We keep getting asked by joiners for a proper hand-tool workbench with a vise, and I'd like us to build about 60 a year to order. They plane doors and long boards, chop joints and pare on it all day. The top should be at least 2.2 m long and 650 to 850 mm off the floor. These shops are tight, so no more than 650 mm deep overall with the vise shut. Four people have to carry it in, so 120 kg at most. It should take 2,000 N anywhere on the top, and stand still under a 300 N planing shove along its length. The shops are dry but unheated, so damp comes and goes with the seasons.

The vise should open at least 180 mm and hold a 140 mm wide board on edge without it standing above the top. A 150 N pull on the handle should give at least 4 kN at the jaw, and a 300 N heave mustn't break anything. Work also has to be held down flat: up to 120 mm thick, reaching 150 mm in over the piece, anywhere along the middle of the bench, quick to set and let go. Customers own accessories for one-inch (25.4 mm) bench holes, and those should fit.

Try to keep our build cost under €1,600. We're a small joinery shop; metalwork goes to a jobbing shop that has no forge. Our router bed takes 2.5 m. We also have a steady pile of heavy-section timber ends, none over about 700 mm, and full-length posts are dear, so use the ends where they'll do.

---

**What the bench has to resist**

The hard cases are a 2,000 N load on an overhanging corner, a 300 N shove along the top, and a 300 N heave on the vise handle. Seasonal damp moves oak by about 1% across the grain, some 3 mm between front and rear legs.

**1. One thick slab on four legs**

The top is one oak slab, 2,440 x 420 x 85 mm. It fits the 2.5 m router bed. Its surface is at 730 mm, low enough to lean over a plane.

- A 60 mm slab would save about 19 kg, but weight is what holds the bench still.
- A 500 mm wide slab would add about 12 kg, bringing the bench close to 120 kg, and a sound plank that wide costs more.
- Two long stretchers, 100 x 40 mm, would add about 9 kg and four joints. The 300 N shove gives only 75 N x 0.645 m = 48 N·m at each leg's shoulder. On a slick floor the rear feet, bolted down, could take it all: 150 N x 0.645 m = 97 N·m each. That presses the tongue's sides at 6 x 97,000 / (40 x 85²) = 2 MPa, which the top joint can take: oak crushes across the grain at about 7 MPa.

The legs are 140 x 90 mm, at 1,640 mm centres. Each has a dovetail tongue, 40 mm deep and flush with the slab's edge, that widens inwards so the vise cannot pull the leg out. A blind tenon stands behind it, 60 mm long in front and 45 mm at the rear, so the top seats only one way round. Only the middle 75 mm of these joints is glued, so the legs can shrink without splitting.

**2. Legs from short ends**

A full leg needs 730 mm and the ends stop at 700. I splice feet under the legs, which then need pieces of 510, 540, 615 and 640 mm.

End grain glues badly, so each splice needs long-grain contact. The left feet are 140 mm round timbers with a 25 mm cheek, glued and nailed up the leg's front face. The cheek stops at 560 mm; a board resting on the vise screw stays above 570 mm.

The right feet are 124 mm round, with four 12 mm dowels each. The vise leg's face must stay clear for the jaw. On the rear right leg, a cheek would foul the end of the closed screw by 7 mm. The vise foot is only 90 mm high because the leg's guide mortise starts at 111 mm.

A 30 x 35 mm rail ties the left legs. Its rear screw sits in a slot, so the slab can move.

**3. A vise on the leg**

A vise directly under the slab would need its screw about 132 mm down to clear a 95 mm nut flange. That leaves 117 mm above a 30 mm screw, too little for a 140 mm board. On the leg, I put the axis 175 mm down, leaving 160 mm.

The oak chop is 620 mm long and 60 mm thick, with a 214 mm head. At its foot, a guide runs through the leg and carries a 10 mm steel pin. The pin meets the leg and becomes the fulcrum. Levers of 407 and 572 mm give the jaw 0.71 of the screw's pull.

The pin's holes step by 12 mm. One step tips the chop 1.2 degrees, and its 31 mm bore on the 30 mm shank allows 1.3. The mortise leaves 9 mm above and below the guide, so it cannot wedge.

**4. Screw and ironwork**

The screw is C45 steel, Tr30 x 6. Its lead angle is atan(6 / (π x 27)) = 4 degrees, so it holds when released.

With the hand 350 mm out, 150 N gives 52 N·m. At an assumed friction of 0.15, thread and collar together act like a 6.4 mm arm: about 8 kN in the screw and 5.7 kN at the jaw. A 300 N heave gives 16 kN.

- The 10 mm pin joining hub and screw sees 8 kN on each shear plane, about 115 MPa even with the handle's full torque.
- A second such pin crosses the screw's inner end and stops it against the nut. Wound out with 300 N, it takes about 17 kN, or 110 MPa in shear.
- The 18 mm handle bends at 300 x 325 / 573 = 170 MPa.
- The 66 mm washer presses the oak at 16,000 / 2,666 = 6 MPa.
- The chop bends hardest at the screw: 11,400 N x 165 mm over about 95,000 mm³ = 20 MPa.
- The guide pin takes the other 4,600 N across a 26 mm mortise: about 4,600 x 26 / 4 / 98 = 305 MPa. That is too near its 355 MPa yield, as the oak under it gives.
- The cast-iron nut's flange pulls against the back of the leg, so its wood screws only stop it turning.

A split garter in the screw's groove draws the chop out. It has 1.5 mm of play each way, so the collar alone takes the squeeze.

**5. Holding work flat**

A clamp with 150 mm reach cannot get from the slab's edge to its middle, 210 mm in. Holdfasts can: a 24 mm stem jams in a 25.4 mm hole when struck and frees with a tap.

A stem locks if friction exceeds grip length / (2 x reach). Over the slab's full 83 mm, a crook with 92 mm reach would need 0.45, more than dry oak can be counted on to give. I drill the eleven holes out from below to leave 50 mm of grip; the crook then needs 0.27 and the long holdfast, at 172 mm, 0.15.

Two crooks are bent from bar. The long one has a tapering arm, which a plain bend cannot give. With no forge, and too few a year to pay for dies, it is sand-cast.

The slab also has an empty mortise for a planing stop, a rear notch and a small hole in its front edge. The rear right leg has an open slot and two small side holes. The vise leg's side hole keeps the idle guide pin.

**Making**

- Top: routed from both faces; sockets keep the cutter's 11 mm radius and have 2 mm lead-ins.
- Legs, guide and rail: sawn, then routed or drilled. Chop: routed from both faces.
- Feet: turned, then routed or drilled.
- Screw, hub, handle and knobs: turned from bar. Nut: turned from cast bar.
- Washer and garter: laser-cut from the same 6 mm plate.
- Floor brackets: cut from 60 x 60 x 6 mm steel angle and drilled.
- Crooks and guide pin: bent. Long holdfast: cast, with its stem ground to size.
- Oak is oiled, but joints and holdfast holes stay bare. Holdfast stems stay rough, without oil or paint.
- Bought: dowels, nails, wood screws and the two grooved pins.

**Assembly**

1. Join each leg to its foot.
2. Lay the slab upside down; drive in the vise leg and both left legs. Screw on the rail.
3. Pin the hub to the screw. Pass the screw through washer and chop, then fit the garter. Glue and peg the guide.
4. Enter screw and guide in the leg. Run the nut up the screw into its seat and screw it down. Drive the stop pin through the screw's end.
5. Drive in the rear right leg. Earlier, it would cover the nut and its screws. Screw the floor brackets to the rear feet.
6. Stand the bench up. Fit the handle and its knobs, the guide pin and the holdfasts. Bolt the brackets to the floor.

**Check against the brief**

- Length 2,440 mm (least 2,200), height 730 mm (650 to 850): met.
- Depth with the vise shut: met, 568 of 650 mm from hub to rear foot.
- Mass: met, about 106 of 120 kg (0.13 m³ of oak at 730 kg/m³, plus 11 kg of ironwork).
- 2,000 N anywhere: met. At the end it tips with 692 N·m against about 850 N·m from the bench's weight; the slab sees under 3 MPa, and D30 oak bears 30.
- 300 N along the top: met with the rear feet bolted down. Even 150 N on each floor bracket bends it at only 150 x 45 / 300 = 23 MPa. Left loose on a slick floor, at friction 0.26, the bench slides at 270 N, or slightly sooner if pushed along one edge. Loose on rougher floors, it is to be tested.
- Opening: met, 192 mm for 180, with the nut fully engaged. Wound right out, the screw would drop the chop on the user's feet, so the pin through its end stops it there.
- 140 mm board: met, 160 mm above the screw.
- Jaw force: met by calculation, 5.7 kN for 4; friction to be tested.
- 300 N heave: not shown yet. The other stresses above suit steel that yields at about 300 MPa and D30 oak, but the guide pin must be made thicker or its bending worked out. The vise leg's top joint must be worked out for 11.4 kN, then tested.
- Work 120 mm thick: met; the shortest stem allows 146 mm.
- 150 mm reach: met by the long holdfast, 172 mm from its axis and so 160 mm in over the piece. Locking and quick release are to be tested.
- Anywhere along the middle: met by the long holdfast. Seven holes would reach only from about 1,090 mm left of centre to 490 mm right of it. One more at the left end and three at the right carry the reach to both ends, clear of the leg joints, the stop's mortise and the vise screw. The widest step between holes, 320 mm, is less than twice the 172 mm reach.
- One-inch accessories: met by 25.4 mm holes, though they bear over 50 mm only, and the rims will wear.
- Seasonal damp: met at the rail, whose slot gives 3 mm each way. Whether the leg joints stay tight is to be tested through a damp and a dry spell.
- Build cost: not costed; to be worked out against €1,600 before release. Timber ends, bent bar, shared plate and the absence of dies serve it.

The narrow stance is a trade for depth and mass. With the jaw open, a forward pull of about 1,030 N x 0.19 / 0.73 = 270 N lifts the rear feet. So each rear foot has a steel bracket, screwed to a flat on its inner side, that takes one M10 bolt to suit the floor. At twice that pull each bracket holds down about 260 N, which bends it at 260 x 36 / 300 = 31 MPa. The bench then has to be unbolted to be moved, and customers have yet to be asked whether their floors may be drilled. The user must also move the guide pin by hand, and take it out to shut the jaw.

design.py (build123d, millimetres) builds the pieces and their assembly, and ends with product, the parts list, where each made piece names the folder of its shop programs. Its other words: bodies: what moves as one, the first standing still; joins: how the copies of a body hold; joints: a tree, each at 0 in the pose drawn; holds_by: the pair that keeps a setting, or hand, or load; loose: taken away before the rest moves; stops: copies that meet at the end of a range; couples: gears, screws, belts and cables; order: each copy with the way it comes from, and how far; show: about six seconds of the product at work; comes_out: pulls right out; carries: the load of its use; yearly: how many are made in a year; spec: the ratings, loads, sizes and flows of such a product; lead: screwed in along its way; tolerances: datums, sizes and fits that matter, by piece.

FILE: design.py
"""Joiner's slab workbench with a leg vise and three holdfasts."""
from math import cos, radians, sin, tan

from build123d import *


# Top
HEIGHT = 730
TOP_L, TOP_W, TOP_T, TOP_CORNER, TOP_EDGE = 2440, 420, 85, 20, 8
HOLD_D, HOLD_CHAMFER = 25.4, 2  # one-inch holdfast holes
FRONT_ROW, BACK_ROW = 160, TOP_W / 2
USED_HOLES = [(-80, FRONT_ROW), (140, FRONT_ROW), (325, FRONT_ROW)]
HOLD_HOLES = [*USED_HOLES, (-260, BACK_ROW), (-480, BACK_ROW), (-615, FRONT_ROW), (-920, BACK_ROW),
              (-1130, FRONT_ROW), (560, BACK_ROW), (740, BACK_ROW), (1060, BACK_ROW)]  # the last four serve the ends
# Each hole is drilled out from below, so that it grips over two stem diameters; the drill's cone backs the lower rim
GRIP, COUNTERBORE_D, COUNTERBORE_CONE = 50, 32, 2
COUNTERBORE_DEPTH = TOP_T - HOLD_CHAMFER - GRIP - COUNTERBORE_CONE
STOP_AT, STOP_W = (-1055, BACK_ROW), 62  # mortise for a planing stop
NOTCH_X, NOTCH_R = 1075, 30
EDGE_HOLE_X, EDGE_HOLE_DROP = 255, 32
SMALL_HOLE_D, SMALL_HOLE_DEPTH = 10.5, 20  # the idle guide pin is kept in the vise leg's
CORNER_R = 11  # sockets keep the router's radius
FIT, END_ROOM, EDGE = 0.1, 2, 1  # glue line, room at the ends of a blind joint, broken edge
LEAD_IN = 2  # chamfer at the mouths of sockets and mortises

# Legs, feet and rail; heights are from the floor
SHOULDER = HEIGHT - TOP_T
LEG_W, LEG_D, LEG_R, LEG_X = 140, 90, 10, 820
FRONT_Y, REAR_Y = LEG_D / 2, TOP_W - LEG_D / 2
TONGUE_T, DOVETAIL = 40, 10
TENON_W, TENON_T, TENON_Y = 110, 22, 28  # blind tenon behind the dovetail
FRONT_LEG, REAR_LEG = 0, 180  # how the joint is turned
TENON_L = {FRONT_LEG: 60, REAR_LEG: 45}  # unequal, so that the top seats one way only
SOCKETS = {turn: [Location((x, y), turn) for x in (-LEG_X, LEG_X)] for turn, y in ((FRONT_LEG, FRONT_Y), (REAR_LEG, REAR_Y))}
FRONT_LEFT_FOOT, REAR_LEFT_FOOT, VISE_FOOT, REAR_RIGHT_FOOT = 220, 115, 90, 190
LOG_D, LOG_Y, LOG_END_R, FOOT_EDGE = 140, -20, 30, 8  # left feet
CHEEK_TOP, CHEEK_T, HEWN_FROM, HEWN_FLAT = 560, 25, 250, 320
LAP_Y = -LEG_D / 2 - LOG_Y
ROUND_D, ROUND_Y = 124, 5  # right feet
DOWEL_D, DOWEL_L = 12, 110
DOWEL_DEPTH = DOWEL_L / 2 + END_ROOM
FOOT_DOWELS = [(x, y) for x in (-32, 32) for y in (-20, 20)]
SLOT_X, SLOT_W, SLOT_H, SLOT_DEPTH = -52, 12, 120, 40  # open mortise in the rear right leg
PEG_HOLE_Y, PEG_HOLE_Z = -20, (280, 210)
NAIL_D, NAIL_L, NAIL_HEAD_D, NAIL_HEAD_H, PILOT_D = 5, 70, 11, 3, 3.5  # shank and pilot hole
CHEEK_NAILS = [*((x, z) for z in (505, 450, 395) for x in (-30, 30)), (0, 340)]
RAIL_W, RAIL_H, RAIL_R, RAIL_Z = 30, 35, 5, 520
RAIL_SCREW_L = 60
RAIL_SLOT_W, RAIL_SLIP = 6, 6  # the rear screw sits in a slot, as the slab swells and shrinks
BRACKET_L, BRACKET_T, BRACKET_ROOT, BRACKET_W = 60, 6, 8, 50  # floor brackets, cut from 60 x 60 x 6 angle
BRACKET_SCREWS = [(-14, 45), (14, 45)]
FLOOR_HOLE_D, FLOOR_HOLE_AT = 11, 36  # for an M10 floor bolt
FLAT_DEPTH, FLAT_H = 6, BRACKET_L + 2  # on the rear feet

# Chop and parallel guide
CHOP_TOP, CHOP_BOTTOM, CHOP_T, CHOP_CORNER, TAIL_CORNER, CHOP_EDGE = HEIGHT - 10, 100, 60, 25, 15, 12
HEAD_W, HEAD_Z, NECK_W, NECK_Z, COVE_R, TAIL_W = 214, 495, 126, 420, 85, 108
RECESS_W, RECESS_DEPTH, POCKET_R = 74, 8, 6  # round corners
CHOP_BORE_D = 31  # the chop hangs on the screw's greased shank, and tips 1.3 degrees each way on it
GUIDE_T, GUIDE_H, GUIDE_Z = 25, 56, 148
MOUTH_W, MOUTH_H, MOUTH_SLOPE = 60, 42, 65  # the notch flares under the guide
GUIDE_L, GUIDE_PLAY, GUIDE_HEADROOM = 320, 0.5, 9  # with this room above and below, the guide runs clear however the chop tips
GUIDE_PEGS = [(-CHOP_T / 2 + way * 12, way * 10) for way in (1, -1)]  # from the chop's back and the guide's middle
PIN_D, PIN_OUT = 10, 62  # its tip, left of the guide's middle
PIN_L, LOOP_R, LOOP_BENDS = 129, 20, [(190, 20), (30, 25)]  # its grip is a flat loop, whose end stops at the guide
PIN_HOLE_D, PIN_STEP, PIN_ROW = 10.5, 12, 11
GAP, OPENING = 12, 192
PIN_HOLES = [(gap - PIN_D / 2, -PIN_ROW * (-1) ** k) for k, gap in enumerate(range(GAP, OPENING + 1, PIN_STEP))]

# Vise ironwork; lengths on the screw are from its collar
SCREW_Z = HEIGHT - 175
THREAD_D, PITCH, SCREW_ROOT_D, NUT_BORE_D, NUT_ROOT_D = 30, 6, 23, 24, 31  # Tr30 x 6 to ISO 2904
FLANK, ROOT_W = 15, 2  # fit 7H/7e to ISO 2903
SHANK_L, THREAD_FROM, RELIEF_W, GROOVE_D, TIP_CHAMFER = 370, 100, 12, 22.5, 4
COLLAR_D, COLLAR_T, HUB_D, HUB_L, HUB_EDGE = 58, 8, 50, 64, 3
BUTTON_D, BUTTON_STEP, BUTTON_H = 36, 2, 2  # on the end of the hub
SOCKET_D, SOCKET_DEPTH, SPIGOT_D, SPIGOT_L = 25, 30, 24.95, 29  # the screw's end sits in the hub
HUB_PIN_D, HUB_PIN_AT = 10, 15  # grooved pin ISO 8740, drilled and reamed through both together
HANDLE_D, HANDLE_HOLE_D, HANDLE_AT, HANDLE_L = 18, 18.5, 42, 400  # cross hole
KNOB_D, KNOB_H, KNOB_R, CAP_D, CAP_H = 30, 10, 4, 19, 5
STUD_D, STUD_PITCH, STUD_L, NECK_D, NECK_L = 12, 1.75, 18, 9.5, 4  # the knobs screw in, M12 with thread lock
TAP_DRILL_D, TAP_DEPTH, TAP_DRILL_DEPTH = 10.2, 22, 28
PLATE_T, WASHER_D, WASHER_BORE_D = 6, 66, 31  # thickness and bore
LEG_BORE_D = 35
GARTER_W, GARTER_BORE_D, GARTER_SPLIT, GARTER_ROOM, GARTER_SINK = 70, 25, 1, 96, 7
GARTER_PLAY = 1.5  # each way in its groove, so that the collar takes the squeeze however the chop shrinks
GARTER_SCREWS = [(-25, 22), (25, 22)]
GARTER_AT = PLATE_T + CHOP_T - RECESS_DEPTH - GARTER_SINK
GROOVES = [(GARTER_AT - GARTER_PLAY, PLATE_T + 2 * GARTER_PLAY), (THREAD_FROM - RELIEF_W, RELIEF_W)]  # start and width
NUT_L, NUT_D, NUT_SEAT_D, FLANGE_D, FLANGE_T, NUT_PCD = 48, 44, 45, 95, 12, 76
NUT_SEAT_DEPTH = NUT_L - FLANGE_T + END_ROOM
NUT_SCREWS = [(p.position.X, p.position.Y) for p in PolarLocations(NUT_PCD / 2, 4, 45)]
WOOD_D, WOOD_L, WOOD_HEAD_D, CLEAR_D, SINK_D, PILOT_DEPTH = 5, 40, 10, 5.5, 10, 36
COLLAR_Y = -GAP - CHOP_T + RECESS_DEPTH - PLATE_T
NUT_Y = LEG_D + FLANGE_T - NUT_L
STOP_PIN_AT = NUT_Y + NUT_L + OPENING - GAP + HUB_PIN_D / 2 - COLLAR_Y  # a second hub pin, which meets the nut at full opening

# Holdfasts; heights are from the bench top
STEM_D, STEM_CHAMFER, CROOK_R = 24, 2, 43
TOE_IN = 4  # a crook is bent so far past the half turn that its toe bears, 93 out; it then locks at a friction of 0.27
TALL_CROOK, LOW_CROOK = (200, 55), (222, 45)  # stem below the top, straight above it
LONG_STEM, CROWN_Z, CAST_EDGE, DRAFT = 350, 51, 4, 2
CROWN_W, CROWN_D = 27, 32  # its square head, across flats and corners
# Sections of the long holdfast: x, z, slope, depth, width
ARM = [(0, 35, 28, 30, 22), (22, 48, 22, 22, 22), (50, 55, 3, 19, 22), (82, 49, -24, 17, 22), (112, 30, -38, 15, 22), (138, 11, -28, 13, 22)]
PAD = [ARM[-1], (154, 5, -8, 9, 32), (172, 4, 0, 8, 36), (186, 4, 0, 7, 24), (191, 4, 0, 5, 8)]
SWINGS = (-42, -3, -16)  # how far each arm is turned from the length of the bench

UP = (Align.CENTER, Align.CENTER, Align.MIN)
DOWN = (Align.CENTER, Align.CENTER, Align.MAX)
LEG_FRONT, LEG_BACK = Plane.XZ.offset(LEG_D / 2), Plane((0, LEG_D / 2, 0), (-1, 0, 0), (0, 1, 0))


def leg_joint(play=0):
    """Dovetail and tenon in plan, about the leg's centre; the dovetail runs out past the leg's face."""
    with BuildSketch() as joint:
        with Locations((0, TONGUE_T - LEG_D / 2 + play)):
            Trapezoid(LEG_W + 2 * play, TONGUE_T + 25, 90 - DOVETAIL, rotation=180, align=(Align.CENTER, Align.MIN))
        fillet(joint.vertices(), CORNER_R)
        with Locations((0, TENON_Y)):
            SlotOverall(TENON_W + (END_ROOM if play else 0), TENON_T + 2 * play)
    return joint.sketch


def make_top():
    dovetail, mortise = leg_joint(FIT).faces().sort_by(Axis.Y)
    lead_ins = offset([dovetail, mortise], LEAD_IN)
    with BuildPart() as top:
        with BuildSketch():
            RectangleRounded(TOP_L, TOP_W, TOP_CORNER, align=(Align.CENTER, Align.MIN))
        extrude(amount=-TOP_T)
        fillet(top.edges().filter_by(Plane.XY), TOP_EDGE)
        with BuildSketch():
            with Locations(*SOCKETS.values()):
                add(dovetail)
            with Locations(STOP_AT):
                RectangleRounded(STOP_W, STOP_W, CORNER_R)
            with Locations((NOTCH_X, TOP_W)):
                Circle(NOTCH_R)
        extrude(amount=-TOP_T, mode=Mode.SUBTRACT)
        for turn, places in SOCKETS.items():
            with BuildSketch(Plane.XY.offset(-TOP_T)), Locations(places):
                add(mortise)
            extrude(amount=TENON_L[turn] + END_ROOM, mode=Mode.SUBTRACT)
        with BuildSketch(Plane.XY.offset(-TOP_T)), Locations(*SOCKETS.values()):
            add(lead_ins)
        extrude(amount=LEAD_IN, taper=45, mode=Mode.SUBTRACT)
        with Locations(HOLD_HOLES):
            CounterSinkHole(HOLD_D / 2, HOLD_D / 2 + HOLD_CHAMFER, counter_sink_angle=90)
            with Locations((0, 0, COUNTERBORE_DEPTH - TOP_T)):
                Cylinder(COUNTERBORE_D / 2, COUNTERBORE_DEPTH, align=DOWN, mode=Mode.SUBTRACT)
                Cone(COUNTERBORE_D / 2, HOLD_D / 2, COUNTERBORE_CONE, align=UP, mode=Mode.SUBTRACT)
        with Locations(Plane.XZ), Locations((EDGE_HOLE_X, -EDGE_HOLE_DROP)):
            Hole(SMALL_HOLE_D / 2, SMALL_HOLE_DEPTH)
    return top.part


def leg(foot, turn):
    """A leg from the top of its foot to the bench top."""
    dovetail, tenon = leg_joint().faces().sort_by(Axis.Y)
    with BuildPart() as part:
        with BuildSketch(Plane.XY.offset(foot)):
            RectangleRounded(LEG_W, LEG_D, LEG_R)
        extrude(amount=SHOULDER - foot)
        with BuildSketch(Plane.XY.offset(SHOULDER)):
            add(dovetail, rotation=turn)
            RectangleRounded(LEG_W, LEG_D, LEG_R, mode=Mode.INTERSECT)
        extrude(amount=TOP_T)
        with BuildSketch(Plane.XY.offset(SHOULDER)):
            add(tenon, rotation=turn)
        extrude(amount=TENON_L[turn])
    return part.part


def left_leg(foot, turn):
    with BuildPart() as part:
        add(leg(foot, turn))
        with Locations(LEG_FRONT), Locations(CHEEK_NAILS):
            Hole(PILOT_D / 2, PILOT_DEPTH)
        with Locations(Plane.YZ.offset(LEG_W / 2)), Locations((0, RAIL_Z)):
            Hole(PILOT_D / 2, PILOT_DEPTH)
    return part.part


def right_leg(foot, turn, peg_holes):
    with BuildPart() as part:
        add(leg(foot, turn))
        with Locations(Location((0, ROUND_Y, foot), (180, 0, 0))), Locations(FOOT_DOWELS):
            Hole(DOWEL_D / 2, DOWEL_DEPTH)
        with Locations([Location((-LEG_W / 2, PEG_HOLE_Y, z), (0, -90, 0)) for z in peg_holes]):
            Hole(SMALL_HOLE_D / 2, SMALL_HOLE_DEPTH)
    return part.part


def make_front_left_leg():
    return left_leg(FRONT_LEFT_FOOT, FRONT_LEG)


def make_rear_left_leg():
    return left_leg(REAR_LEFT_FOOT, REAR_LEG)


def make_rear_right_leg():
    with BuildPart() as part:
        add(right_leg(REAR_RIGHT_FOOT, REAR_LEG, PEG_HOLE_Z))
        with BuildSketch(LEG_FRONT), Locations((SLOT_X, REAR_RIGHT_FOOT)):
            SlotOverall(2 * SLOT_H, SLOT_W, rotation=90)
        extrude(amount=-SLOT_DEPTH, mode=Mode.SUBTRACT)
    return part.part


def guide_mortise():
    with BuildSketch() as mortise, Locations((0, GUIDE_Z)):
        RectangleRounded(GUIDE_T + 2 * GUIDE_PLAY, GUIDE_H + 2 * GUIDE_HEADROOM, POCKET_R + GUIDE_PLAY)
    return mortise.sketch


def make_vise_leg():
    with BuildPart() as part:
        add(right_leg(VISE_FOOT, FRONT_LEG, PEG_HOLE_Z[:1]))
        with BuildSketch(LEG_BACK):
            add(guide_mortise())
        extrude(amount=-LEG_D, mode=Mode.SUBTRACT)
        with Locations(LEG_BACK), Locations((0, SCREW_Z)):
            CounterBoreHole(LEG_BORE_D / 2, NUT_SEAT_D / 2, NUT_SEAT_DEPTH)
            with Locations(NUT_SCREWS):
                Hole(PILOT_D / 2, PILOT_DEPTH)
    return part.part


def lapped_foot(height):
    """A round timber: the leg stands on its shoulder, and its hewn cheek is nailed to the leg's face."""
    with BuildPart() as foot:
        Cylinder(LOG_D / 2, CHEEK_TOP, align=UP)
        fillet(foot.edges().sort_by(Axis.Z)[-1], LOG_END_R)
        fillet(foot.edges().sort_by(Axis.Z)[0], FOOT_EDGE)
        with Locations((0, LAP_Y, height)):
            Box(LOG_D + 2, LOG_D, CHEEK_TOP, align=(Align.CENTER, Align.MIN, Align.MIN), mode=Mode.SUBTRACT)
        face = LAP_Y - CHEEK_T
        with BuildSketch(Plane.YZ):
            Polygon((-LOG_D / 2 - 1, HEWN_FROM), (face, HEWN_FLAT), (face, CHEEK_TOP), (-LOG_D / 2 - 1, CHEEK_TOP), align=None)
        extrude(amount=LOG_D, both=True, mode=Mode.SUBTRACT)
        with Locations(Plane.XZ), Locations(CHEEK_NAILS):
            Hole(NAIL_D / 2)
    return foot.part


def round_foot(height):
    with BuildPart() as foot:
        Cylinder(ROUND_D / 2, height, align=UP)
        fillet(foot.edges().filter_by(GeomType.CIRCLE), FOOT_EDGE)
        with Locations((0, 0, height)), Locations(FOOT_DOWELS):
            Hole(DOWEL_D / 2, DOWEL_DEPTH)
    return foot.part


def bracketed_foot(foot, d, way):
    """A rear foot with a flat for its floor bracket, on the side toward the middle of the bench."""
    with BuildPart() as part:
        add(foot)
        with Locations((way * d / 2, 0, 0)):
            Box(2 * FLAT_DEPTH, d, 2 * FLAT_H, mode=Mode.SUBTRACT)
        with Locations([Location((way * (d / 2 - FLAT_DEPTH), y, z), (0, way * 90, 0)) for y, z in BRACKET_SCREWS]):
            Hole(PILOT_D / 2, PILOT_DEPTH)
    return part.part


def make_front_left_foot():
    return lapped_foot(FRONT_LEFT_FOOT)


def make_rear_left_foot():
    return bracketed_foot(lapped_foot(REAR_LEFT_FOOT), LOG_D, 1)


def make_vise_foot():
    return round_foot(VISE_FOOT)


def make_rear_right_foot():
    return bracketed_foot(round_foot(REAR_RIGHT_FOOT), ROUND_D, -1)


def make_floor_bracket():
    """Stands on the floor, with its back against the foot's flat at x = 0."""
    with BuildPart() as bracket:
        with BuildSketch(Plane.XZ) as angle:
            Polygon((0, 0), (BRACKET_L, 0), (BRACKET_L, BRACKET_T), (BRACKET_T, BRACKET_T), (BRACKET_T, BRACKET_L), (0, BRACKET_L), align=None)
            fillet([v for v in angle.vertices() if round(v.X) == round(v.Y) == BRACKET_T], BRACKET_ROOT)
        extrude(amount=BRACKET_W / 2, both=True)
        with Locations(Plane.YZ.offset(BRACKET_T)), Locations(BRACKET_SCREWS):
            CounterSinkHole(CLEAR_D / 2, SINK_D / 2, counter_sink_angle=90)
        with Locations((FLOOR_HOLE_AT, 0, BRACKET_T)):
            Hole(FLOOR_HOLE_D / 2)
    return bracket.part


def make_rail():
    with BuildPart() as rail:
        with BuildSketch(Plane.XZ):
            RectangleRounded(RAIL_W, RAIL_H, RAIL_R)
        extrude(amount=-TOP_W)
        with BuildSketch(Plane.YZ), Locations((REAR_Y, 0)):
            SlotCenterToCenter(RAIL_SLIP, RAIL_SLOT_W)
        extrude(amount=RAIL_W, both=True, mode=Mode.SUBTRACT)
        chamfer(rail.edges(Select.LAST).group_by(Axis.X)[-1], (SINK_D - RAIL_SLOT_W) / 2)
        with Locations(Plane.YZ.offset(RAIL_W / 2)), Locations((FRONT_Y, 0)):
            CounterSinkHole(CLEAR_D / 2, SINK_D / 2, counter_sink_angle=90)
    return rail.part


def chop_outline():
    with BuildSketch() as outline:
        with BuildLine():
            Polyline((0, CHOP_BOTTOM), (TAIL_W / 2, CHOP_BOTTOM), (NECK_W / 2, NECK_Z))
            RadiusArc((NECK_W / 2, NECK_Z), (HEAD_W / 2, HEAD_Z), COVE_R)
            Polyline((HEAD_W / 2, HEAD_Z), (HEAD_W / 2, CHOP_TOP), (0, CHOP_TOP))
            mirror(about=Plane.YZ)
        make_face()
        fillet(outline.vertices().group_by(Axis.Y)[-1], CHOP_CORNER)
        fillet([v for v in outline.vertices() if round(v.Y) in (CHOP_BOTTOM, HEAD_Z)], TAIL_CORNER)
    return outline.sketch


def guide_notch():
    with BuildSketch() as notch, Locations((0, GUIDE_Z + GUIDE_H / 2)):
        RectangleRounded(GUIDE_T + 2 * FIT, 1.5 * GUIDE_H, POCKET_R, align=(Align.CENTER, Align.MAX))
    return notch.sketch


def notch_mouth():
    with BuildSketch() as mouth:
        with Locations((0, GUIDE_Z - GUIDE_H / 2 + POCKET_R)):
            Trapezoid(MOUTH_W, MOUTH_H, MOUTH_SLOPE, align=(Align.CENTER, Align.MAX))
        fillet(mouth.vertices(), POCKET_R)
    return mouth.sketch


def make_chop():
    """Lies on its back: y is the height above the floor."""
    with BuildPart() as chop:
        extrude(chop_outline(), CHOP_T, dir=(0, 0, 1))
        fillet(chop.edges().group_by(Axis.Z)[-1], CHOP_EDGE)
        extrude(guide_notch(), CHOP_T, mode=Mode.SUBTRACT)
        extrude(notch_mouth(), CHOP_T, mode=Mode.SUBTRACT)
        with BuildSketch(Plane.XY.offset(CHOP_T)), Locations((0, SCREW_Z)):
            RectangleRounded(RECESS_W, RECESS_W, POCKET_R)
        extrude(amount=-RECESS_DEPTH, mode=Mode.SUBTRACT)
        with BuildSketch(), Locations((0, SCREW_Z)):  # room to slide the garter's halves into their groove
            RectangleRounded(GARTER_W + 1, GARTER_ROOM, POCKET_R)
        extrude(amount=GARTER_SINK, mode=Mode.SUBTRACT)
        with Locations(Location((0, SCREW_Z, 0), (180, 0, 0))):
            Hole(CHOP_BORE_D / 2)
            with PolarLocations(0, 2), Locations(GARTER_SCREWS):
                Hole(PILOT_D / 2, GARTER_SINK + PILOT_DEPTH)
        with Locations(Plane.YZ), Locations([(GUIDE_Z + z, -y) for y, z in GUIDE_PEGS]):
            Hole(DOWEL_D / 2)
    return chop.part


def make_guide():
    with BuildPart() as guide:
        with BuildSketch(Plane.XZ.offset(CHOP_T)):
            RectangleRounded(GUIDE_T, GUIDE_H, POCKET_R)
        extrude(amount=-GUIDE_L)
        with Locations(Plane.YZ):
            with Locations(PIN_HOLES):
                Hole(PIN_HOLE_D / 2)
            with Locations(GUIDE_PEGS):
                Hole(DOWEL_D / 2)
    return guide.part


def thread_groove(root_d, mouth_d):
    """One turn of the trapezoidal groove, from z = 0."""
    half = ROOT_W / 2 + abs(mouth_d - root_d) / 2 * tan(radians(FLANK))
    with BuildPart() as groove:
        with BuildLine():
            Helix(PITCH, PITCH, root_d / 2)
        with BuildSketch(Plane.XZ):
            Polygon((root_d / 2, -ROOT_W / 2), (mouth_d / 2, -half), (mouth_d / 2, half), (root_d / 2, ROOT_W / 2), align=None)
        sweep(is_frenet=True)
    return groove.part


def dome(d, h):
    with BuildPart() as cap:
        with BuildSketch(Plane.XZ):
            with BuildLine():
                TangentArc((0, h), (d / 2, 0), tangent=(1, 0))
                Polyline((d / 2, 0), (0, 0), (0, h))
            make_face()
        revolve()
    return cap.part

def make_screw_hub():
    with BuildPart() as hub:
        Cylinder(HUB_D / 2, HUB_L, align=DOWN)
        Cylinder(COLLAR_D / 2, COLLAR_T, align=DOWN)
        rims = hub.edges().filter_by(GeomType.CIRCLE).group_by(Axis.Z)
        fillet([rims[0][0], rims[1].sort_by(SortBy.RADIUS)[-1]], HUB_EDGE)
        Cylinder(BUTTON_D / 2, HUB_L + BUTTON_STEP, align=DOWN)
        with Locations((0, 0, -HUB_L - BUTTON_STEP)):
            add(dome(BUTTON_D, BUTTON_H), rotation=(180, 0, 0))
        Hole(SOCKET_D / 2, SOCKET_DEPTH)
        chamfer(hub.edges().group_by(Axis.Z)[-1], EDGE)
        with Locations(Plane.XZ):
            with Locations((0, -HANDLE_AT)):
                Hole(HANDLE_HOLE_D / 2)
            with Locations((0, -HUB_PIN_AT)):
                Hole(HUB_PIN_D / 2)
    return hub.part


def make_vise_screw():
    with BuildPart() as screw:
        Cylinder(SPIGOT_D / 2, SPIGOT_L, align=DOWN)
        chamfer(screw.edges().sort_by(Axis.Z)[0], EDGE)
        Cylinder(THREAD_D / 2, SHANK_L, align=UP)
        chamfer(screw.edges().sort_by(Axis.Z)[-1], TIP_CHAMFER)
        with BuildSketch(Plane.XZ):
            for start, width in GROOVES:
                with Locations((GROOVE_D / 2, start)):
                    Rectangle(THREAD_D, width, align=Align.MIN)
        revolve(mode=Mode.SUBTRACT)
        with Locations(Plane.XZ), Locations((0, -HUB_PIN_AT), (0, STOP_PIN_AT)):
            Hole(HUB_PIN_D / 2)
        phase = (NUT_Y + PITCH / 2 - COLLAR_Y - THREAD_FROM) % PITCH  # in mesh with the nut when the handle hangs
        with Locations([(0, 0, z + phase) for z in range(THREAD_FROM - PITCH, SHANK_L + PITCH, PITCH)]):
            add(thread_groove(SCREW_ROOT_D, THREAD_D + 1), mode=Mode.SUBTRACT)
    return screw.part


def make_vise_nut():
    with BuildPart() as nut:
        Cylinder(NUT_D / 2, NUT_L, align=UP)
        with Locations((0, 0, NUT_L)):
            Cylinder(FLANGE_D / 2, FLANGE_T, align=DOWN)
        rims = nut.edges().sort_by(Axis.Z)
        chamfer([rims[0], rims[-1]], EDGE)
        Hole(NUT_BORE_D / 2)
        chamfer(nut.edges(Select.LAST).filter_by(GeomType.CIRCLE), TIP_CHAMFER)
        with Locations((0, 0, NUT_L)), Locations(NUT_SCREWS):
            CounterSinkHole(CLEAR_D / 2, SINK_D / 2, counter_sink_angle=90)
        with Locations([(0, 0, z) for z in range(-PITCH, NUT_L + PITCH, PITCH)]):
            add(thread_groove(NUT_ROOT_D, NUT_BORE_D - 1), mode=Mode.SUBTRACT)
    return nut.part


def make_thrust_washer():
    with BuildPart() as washer:
        Cylinder(WASHER_D / 2, PLATE_T, align=UP)
        Hole(WASHER_BORE_D / 2)
    return washer.part


def make_garter():
    """One of two halves."""
    with BuildPart() as garter:
        with BuildSketch():
            RectangleRounded(GARTER_W, GARTER_W, POCKET_R)
            Circle(GARTER_BORE_D / 2, mode=Mode.SUBTRACT)
            split(bisect_by=Plane.ZX.offset(GARTER_SPLIT / 2))
        extrude(amount=-PLATE_T)
        with Locations(GARTER_SCREWS):
            CounterSinkHole(CLEAR_D / 2, SINK_D / 2, counter_sink_angle=90)
    return garter.part

def make_handle():
    with BuildPart() as handle:
        Cylinder(HANDLE_D / 2, HANDLE_L)
        with Locations(handle.faces().filter_by(GeomType.PLANE)):
            Hole(STUD_D / 2, TAP_DEPTH)
            Hole(TAP_DRILL_D / 2, TAP_DRILL_DEPTH)
    return handle.part


def make_handle_knob():
    with BuildPart() as knob:
        with Locations((0, 0, -NECK_L)):
            Cylinder(STUD_D / 2, STUD_L - NECK_L, align=DOWN)
        chamfer(knob.edges().sort_by(Axis.Z)[0], (STUD_D - NECK_D) / 2)
        Cylinder(KNOB_D / 2, KNOB_H, align=UP)
        fillet(knob.edges(Select.LAST).filter_by(GeomType.CIRCLE), KNOB_R)
        Cylinder(NECK_D / 2, NECK_L, align=DOWN)
        with Locations((0, 0, KNOB_H)):
            add(dome(CAP_D, CAP_H))
    return knob.part


def hooked_bar(d, edge, below, above, radius, bends):
    """A round bar that rises along z, bends toward +x and runs back; each bend is an angle and the straight after it."""
    with BuildPart() as bar:
        with BuildLine(Plane.XZ):
            straight = Line((0, -below), (0, above))
            for angle, back in bends:
                bend = JernArc(straight @ 1, straight % 1, radius, -angle)
                straight = Line(bend @ 1, bend @ 1 + (bend % 1) * back)
        with BuildSketch(Plane.XY.offset(-below)):
            Circle(d / 2)
        sweep()
        chamfer(bar.faces().filter_by(GeomType.PLANE).edges(), edge)
    return bar.part


def crook_sizes(below, above):
    """The short leg ends with its toe on the bench top."""
    back = (above - (CROOK_R + STEM_D / 2 - STEM_CHAMFER) * sin(radians(TOE_IN))) / cos(radians(TOE_IN))
    return STEM_D, STEM_CHAMFER, below, above, CROOK_R, [(180 + TOE_IN, back)]


def make_tall_crook():
    return hooked_bar(*crook_sizes(*TALL_CROOK))


def make_low_crook():
    return hooked_bar(*crook_sizes(*LOW_CROOK))


def make_guide_pin():
    return hooked_bar(PIN_D, EDGE, PIN_OUT, PIN_L - PIN_OUT, LOOP_R, LOOP_BENDS)


def drafted_section(plane, depth, width, radius):
    """A rectangle that is deepest at the parting."""
    side = depth / 2 - width / 2 * tan(radians(DRAFT))
    half = [(0, -depth / 2), (width / 2, -side), (width / 2, side)]
    with BuildSketch(plane) as section:
        Polygon(*half, *[(-u, -v) for u, v in half], align=None)
        fillet([v for v in section.vertices() if abs(v.X) > 1], radius)
    return section.sketch


def make_long_holdfast():
    with BuildPart() as holdfast:
        with BuildSketch(Plane.XZ) as stem:
            Polygon((0, -LONG_STEM), (0, CROWN_Z), (-CROWN_D / 2, CROWN_Z - 3), (-CROWN_D / 2, CROWN_Z / 3), (-STEM_D / 2, 0),
                    (-STEM_D / 2, 1 - LONG_STEM), align=None)
            corners = stem.vertices().sort_by(Axis.Y)
            fillet([corners[1], corners[-2]], CAST_EDGE)
        revolve()
        extrude(drafted_section(Plane.YX, CROWN_W, CROWN_W, CAST_EDGE), 2 * LONG_STEM, both=True, mode=Mode.INTERSECT)
        for rows in (ARM, PAD):
            loft([drafted_section(Plane((x, 0, z), (0, 1, 0), Vector(1, 0).rotate(Axis.Y, -slope)), depth, width, min(depth, width) / 3)
                  for x, z, slope, depth, width in rows])
    return holdfast.part


def make_dowel():
    with BuildPart() as dowel:
        Cylinder((DOWEL_D - FIT) / 2, DOWEL_L)
        chamfer(dowel.edges().filter_by(GeomType.CIRCLE), EDGE)
    return dowel.part


def make_hub_pin():
    with BuildPart() as pin:
        Cylinder(HUB_PIN_D / 2, HUB_D)
        chamfer(pin.edges().filter_by(GeomType.CIRCLE), EDGE)
    return pin.part


def make_nail():
    with BuildPart() as nail:
        Cylinder(NAIL_HEAD_D / 2, NAIL_HEAD_H, align=UP)
        fillet(nail.edges().sort_by(Axis.Z)[-1], NAIL_HEAD_H - 0.5)
        Cylinder(NAIL_D / 2, NAIL_L, align=DOWN)
        chamfer(nail.edges().sort_by(Axis.Z)[0], 2)
    return nail.part


def make_wood_screw(length=WOOD_L):
    with BuildPart() as screw:
        Cone(WOOD_D / 2, WOOD_HEAD_D / 2, (WOOD_HEAD_D - WOOD_D) / 2, align=DOWN)
        Cylinder(WOOD_D / 2, length, align=DOWN)
        chamfer(screw.edges().sort_by(Axis.Z)[0], 2)
    return screw.part


def make_rail_screw():
    return make_wood_screw(RAIL_SCREW_L)


if __name__ == "__main__":
    FORWARD, BACKWARD, RIGHT = (90, 0, 0), (-90, 0, 0), (0, 90, 0)
    hanging = Location((LEG_X, COLLAR_Y - HANDLE_AT, SCREW_Z + (HUB_D - HANDLE_L) / 2))
    knob, garter, dowel, nail, wood_screw = make_handle_knob(), make_garter(), make_dowel(), make_nail(), make_wood_screw()
    halves = [Location((LEG_X, COLLAR_Y + GARTER_AT + PLATE_T, SCREW_Z), (-90, 0, turn)) for turn in (180, 0)]
    holdfasts = [Location((x, y, HEIGHT), swing) for (x, y), swing in zip(USED_HOLES, SWINGS)]
    brackets = [Location((-LEG_X + LOG_D / 2 - FLAT_DEPTH, REAR_Y + LOG_Y, 0), 0),
                Location((LEG_X - ROUND_D / 2 + FLAT_DEPTH, REAR_Y + ROUND_Y, 0), 180)]
    assembly = Compound(children=[
        Location((0, 0, HEIGHT)) * make_top(),  # Top-1
        Location((-LEG_X, FRONT_Y, 0)) * make_front_left_leg(),  # Front left leg-1
        Location((-LEG_X, REAR_Y, 0)) * make_rear_left_leg(),  # Rear left leg-1
        Location((LEG_X, FRONT_Y, 0)) * make_vise_leg(),  # Vise leg-1
        Location((LEG_X, REAR_Y, 0)) * make_rear_right_leg(),  # Rear right leg-1
        Location((-LEG_X, FRONT_Y + LOG_Y, 0)) * make_front_left_foot(),  # Front left foot-1
        Location((-LEG_X, REAR_Y + LOG_Y, 0)) * make_rear_left_foot(),  # Rear left foot-1
        Location((LEG_X, FRONT_Y + ROUND_Y, 0)) * make_vise_foot(),  # Vise foot-1
        Location((LEG_X, REAR_Y + ROUND_Y, 0)) * make_rear_right_foot(),  # Rear right foot-1
        Location((-LEG_X + (LEG_W + RAIL_W) / 2, 0, RAIL_Z)) * make_rail(),  # Rail-1
        Location((LEG_X, -GAP, 0), FORWARD) * make_chop(),  # Chop-1
        Location((LEG_X, -GAP, GUIDE_Z)) * make_guide(),  # Guide-1
        Location((LEG_X, -PIN_D / 2, GUIDE_Z - PIN_ROW), RIGHT) * make_guide_pin(),  # Guide pin-1
        Location((LEG_X, COLLAR_Y, SCREW_Z), BACKWARD) * make_vise_screw(),  # Vise screw-1
        Location((LEG_X, COLLAR_Y, SCREW_Z), BACKWARD) * make_screw_hub(),  # Screw hub-1
        *[Location((LEG_X, COLLAR_Y + at, SCREW_Z)) * make_hub_pin() for at in (-HUB_PIN_AT, STOP_PIN_AT)],  # Hub pin
        Location((LEG_X, COLLAR_Y, SCREW_Z), BACKWARD) * make_thrust_washer(),  # Thrust washer-1
        Location((LEG_X, NUT_Y, SCREW_Z), BACKWARD) * make_vise_nut(),  # Vise nut-1
        hanging * make_handle(),  # Handle-1
        *[hanging * Rotation(turn, 0, 0) * Location((0, 0, HANDLE_L / 2)) * knob for turn in (0, 180)],  # Handle knob
        *[half * garter for half in halves],  # Garter
        holdfasts[0] * make_tall_crook(),  # Tall crook-1
        holdfasts[1] * make_low_crook(),  # Low crook-1
        holdfasts[2] * make_long_holdfast(),  # Long holdfast-1
        *[Location((LEG_X + x, y + ROUND_Y + dy, z)) * dowel for y, z in ((FRONT_Y, VISE_FOOT), (REAR_Y, REAR_RIGHT_FOOT)) for x, dy in FOOT_DOWELS],  # Dowel
        *[Location((LEG_X, y - GAP, GUIDE_Z + z), RIGHT) * dowel for y, z in GUIDE_PEGS],  # Dowel
        *[Location((x - LEG_X, y - LEG_D / 2 - CHEEK_T, z), FORWARD) * nail for y in (FRONT_Y, REAR_Y) for x, z in CHEEK_NAILS],  # Nail
        *[Location((LEG_W / 2 + RAIL_W - LEG_X, y, RAIL_Z), RIGHT) * make_rail_screw() for y in (FRONT_Y, REAR_Y)],  # Rail screw
        *[Location((LEG_X + x, NUT_Y + NUT_L, SCREW_Z + z), BACKWARD) * wood_screw for x, z in NUT_SCREWS],  # Wood screw
        *[half * Location(at) * wood_screw for half in halves for at in GARTER_SCREWS],  # Wood screw
        *[bracket * make_floor_bracket() for bracket in brackets],  # Floor bracket
        *[bracket * Location((BRACKET_T, y, z), RIGHT) * wood_screw for bracket in brackets for y, z in BRACKET_SCREWS],  # Wood screw
    ])


def copies(name, first, last):
    return [f"{name}-{k}" for k in range(first, last + 1)]


def put(what, way, travel):
    return {"put": [what] if isinstance(what, str) else what, "from": way, "travel": travel}


def leg_into_top(corner, *steps):
    return [{"group": corner, "steps": [{"put": [f"{corner} foot-1"]}, *steps]}, put(f"@{corner}", BELOW, 100)]


def stud_thread(male, start, end):
    return {"male": male, "d": STUD_D, "pitch": STUD_PITCH, "from": [0, 0, start], "to": [0, 0, end]}


def made(names, material, finish, **more):
    return {name: {"folder": name.lower().replace(" ", "_"), "material": material, "finish": finish, **more} for name in names}


CORNERS = ["Vise", "Rear right", "Front left", "Rear left"]
HOLDFASTS = {"Tall crook": {"slide": [0, TALL_CROOK[0]], "turn": [-180, 180]},
             "Low crook": {"slide": [0, LOW_CROOK[0]], "turn": [-180, 180]},
             "Long holdfast": {"slide": [0, LONG_STEM], "turn": [-145, 175]}}  # its arm swings as far as the low crook
KNOBS, PEGS, IRON = copies("Handle knob", 1, 2), copies("Dowel", 9, 10), "#55403a blackened steel"
ABOVE, BELOW, FRONT, BEHIND, RIGHTWARD, LEFTWARD = [0, 0, 1], [0, 0, -1], [0, -1, 0], [0, 1, 0], [1, 0, 0], [-1, 0, 0]
IN_NUT = [LEG_X, NUT_Y + NUT_L / 2, SCREW_Z]
TRAVEL = [-GAP, OPENING - GAP]
product = {
    "name": "Woodworking workbench with leg vise and holdfasts",
    "yearly": 60,
    "pieces": {
        **made(["Top", *(f"{c} leg" for c in CORNERS), "Rail", "Chop", "Guide"], "oak", "#a38977 oak"),
        **made([f"{c} foot" for c in CORNERS], "oak", "#927e6f oak"),
        **made(["Vise screw", "Screw hub"], "steel C45", IRON),
        **made(["Handle"], "steel C45", IRON, threads=[stud_thread(False, end * HANDLE_L / 2, end * (HANDLE_L / 2 - TAP_DEPTH)) for end in (1, -1)]),
        **made(["Handle knob"], "steel C45", IRON, threads=[stud_thread(True, -NECK_L, -STUD_L)]),
        **made(["Vise nut"], "cast iron", IRON),
        **made(["Thrust washer", "Garter", "Tall crook", "Low crook", "Floor bracket"], "mild steel S235", IRON),
        **made(["Long holdfast"], "cast steel", IRON),
        **made(["Guide pin"], "structural steel S355", "zinc steel"),
        "Hub pin": {"bought": f"grooved pin ISO 8740 {HUB_PIN_D} x {HUB_D}", "material": "steel", "finish": IRON},
        "Dowel": {"bought": "fluted beech dowel 12 x 110, cut from rod", "material": "beech", "finish": "beech"},
        "Nail": {"bought": "forged nail 5 x 70", "material": "steel", "finish": IRON},
        "Wood screw": {"bought": f"WOOD {WOOD_D}x{WOOD_L}"},
        "Rail screw": {"bought": f"WOOD {WOOD_D}x{RAIL_SCREW_L}", "material": "steel", "finish": IRON},
    },
    "bodies": {
        "frame": ["Top-1"],
        "chop": ["Chop-1", "Guide-1", *PEGS, "Thrust washer-1", "Garter-1", "Garter-2", *copies("Wood screw", 5, 8)],
        "screw": ["Vise screw-1", "Screw hub-1", "Hub pin-1", "Hub pin-2"],
        "handle": ["Handle-1", *KNOBS],
        "pin": ["Guide pin-1"],
        **{name: [f"{name}-1"] for name in HOLDFASTS},
    },
    "joins": [
        # Dovetails and tenons are glued over their middle 75 only, so that the legs can shrink without splitting
        *([f"{c} leg-1", other, "glue"] for c in CORNERS for other in ("Top-1", f"{c} foot-1")),
        *([dowel, f"Vise {p}-1", "glue"] for dowel in copies("Dowel", 1, 4) for p in ("leg", "foot")),
        *([dowel, f"Rear right {p}-1", "glue"] for dowel in copies("Dowel", 5, 8) for p in ("leg", "foot")),
        *([other, "Guide-1", "glue"] for other in ("Chop-1", *PEGS)),
        *(["Hub pin-1", other, "press"] for other in ("Screw hub-1", "Vise screw-1")),
        ["Hub pin-2", "Vise screw-1", "press"],
    ],
    "joints": [
        # The chop also tips in over its pin by one step, 1.2 degrees. The range ends with the nut still full, where the pin through the screw's end meets it
        {"name": "jaw", "type": "slide", "on": "frame", "moves": "chop", "at": [LEG_X, FRONT_Y, GUIDE_Z], "axis": FRONT, "range": TRAVEL},
        # The lead angle is 4 degrees, so the screw stays where it is tightened.
        {"name": "screw", "type": "screw", "on": "frame", "moves": "screw", "at": IN_NUT, "axis": FRONT, "pitch": PITCH,
         "range": [mm * 360 / PITCH for mm in TRAVEL]},
        # The handle falls to its upper knob, and is also free to spin in the hub
        {"name": "handle", "type": "slide", "on": "screw", "moves": "handle", "at": [LEG_X, COLLAR_Y - HANDLE_AT, SCREW_Z], "axis": ABOVE,
         "range": [0, HANDLE_L - HUB_D], "holds_by": "hand"},
        # The pin goes into the hole at or next over the work's thickness, so that the lip bites first; it is taken out to shut the jaw
        {"name": "pin", "type": "slide", "on": "chop", "moves": "pin", "at": [LEG_X, -PIN_D / 2, GUIDE_Z - PIN_ROW], "axis": RIGHTWARD, "range": [0, 150], "loose": True},
        # A holdfast drops until its tip lies on the work, and holds only once a blow on the crown has cocked its stem in the hole
        *({"name": name, "type": "turn-slide", "on": "frame", "moves": name, "at": [x, y, HEIGHT], "axis": ABOVE,
           "range": HOLDFASTS[name], "comes_out": True, "holds_by": [f"{name}-1", "Top-1"]} for name, (x, y) in zip(HOLDFASTS, USED_HOLES)),
    ],
    # The garter only draws the chop out, after its play; going in, the collar pushes it through the washer
    "couples": [{"follows": "jaw", "drive": "screw", "ratio": PITCH / 360, "between": ["Garter-1", "Vise screw-1"]}],
    "stops": [
        {"joint": "jaw", "at": -GAP, "between": ["Chop-1", "Top-1"]},
        {"joint": "screw", "at": TRAVEL[1] * 360 / PITCH, "between": ["Hub pin-2", "Vise nut-1"]},
        *({"joint": "handle", "at": at, "between": [knob, "Screw hub-1"]} for knob, at in zip(KNOBS, (0, HANDLE_L - HUB_D))),
        *({"joint": f"{name}.slide", "at": 0, "between": [f"{name}-1", "Top-1"]} for name in HOLDFASTS),
    ],
    "order": [
        # The slab lies upside down, and the legs are driven in one at a time; the rear right one comes after the nut, which it would cover.
        {"put": ["Top-1"]},
        *leg_into_top("Vise", put(copies("Dowel", 1, 4), ABOVE, 70), put("Vise leg-1", ABOVE, 70)),
        *leg_into_top("Front left", put("Front left leg-1", BEHIND, 100), put(copies("Nail", 1, 7), FRONT, 80)),
        *leg_into_top("Rear left", put("Rear left leg-1", BEHIND, 100), put(copies("Nail", 8, 14), FRONT, 80)),
        put("Rail-1", RIGHTWARD, 40),
        put(copies("Rail screw", 1, 2), RIGHTWARD, 80),
        {"group": "jaw", "steps": [
            {"put": ["Vise screw-1"]},
            put("Screw hub-1", FRONT, 40),
            put("Hub pin-1", BELOW, 60),
            put("Thrust washer-1", BEHIND, 400),
            put("Chop-1", BEHIND, 400),
            {"put": ["Garter-1"], "path": [[0, 0, 12], [0, 340, 0]]},
            {"put": ["Garter-2"], "path": [[0, 0, -12], [0, 340, 0]]},
            put(copies("Wood screw", 5, 8), BEHIND, 50),
            put("Guide-1", BELOW, 80),
            put(PEGS, RIGHTWARD, 120),
        ]},
        put("@jaw", FRONT, SHANK_L),
        # The nut is run up the screw into its seat, and so lines itself up before it is screwed down.
        {**put("Vise nut-1", BEHIND, 260), "lead": PITCH, "at": IN_NUT},
        put(copies("Wood screw", 1, 4), BEHIND, 50),
        put("Hub pin-2", BELOW, 60),
        *leg_into_top("Rear right", put(copies("Dowel", 5, 8), ABOVE, 70), put("Rear right leg-1", ABOVE, 70)),
        put("Floor bracket-1", RIGHTWARD, 40),
        put(copies("Wood screw", 9, 10), RIGHTWARD, 80),
        put("Floor bracket-2", LEFTWARD, 40),
        put(copies("Wood screw", 11, 12), LEFTWARD, 80),
        {"group": "bar", "steps": [{"put": ["Handle-1"]}, put(KNOBS[0], ABOVE, 30)]},
        put("@bar", ABOVE, 450),
        put(KNOBS[1], BELOW, 30),
        put("Guide pin-1", RIGHTWARD, 130),
        put([f"{name}-1" for name in HOLDFASTS], ABOVE, 370),
    ],
    "show": [
        {"move": {"handle": (HANDLE_L - HUB_D) / 2, **{f"{name}.slide": 90 for name in HOLDFASTS}}, "seconds": 0.8},
        {"move": {"screw": 18 * 360, "Tall crook.turn": -50, "Low crook.turn": -60, "Long holdfast.turn": 50}, "seconds": 2.4},
        {"move": {"screw": 0, **{f"{name}.turn": 0 for name in HOLDFASTS}}, "seconds": 2.4},
        {"move": {"handle": 0, **{f"{name}.slide": 0 for name in HOLDFASTS}}, "seconds": 0.6},
    ],
    "carries": [{"on": ["Top-1"], "newtons": 2000}],
    "tolerances": {"together": [["Screw hub", "Vise screw"]]},
    "spec": {
        "size": [TOP_L, None, None],
        "work": [{"drive": "screw", "by": "arm", "out": "jaw", "travel": OPENING, "newtons": 4000}],
        "loads": [{"joint": "screw", "newtons": 300}, {"on": "Top-1", "newtons": 300, "way": [-1, 0, 0]}],
    },
}
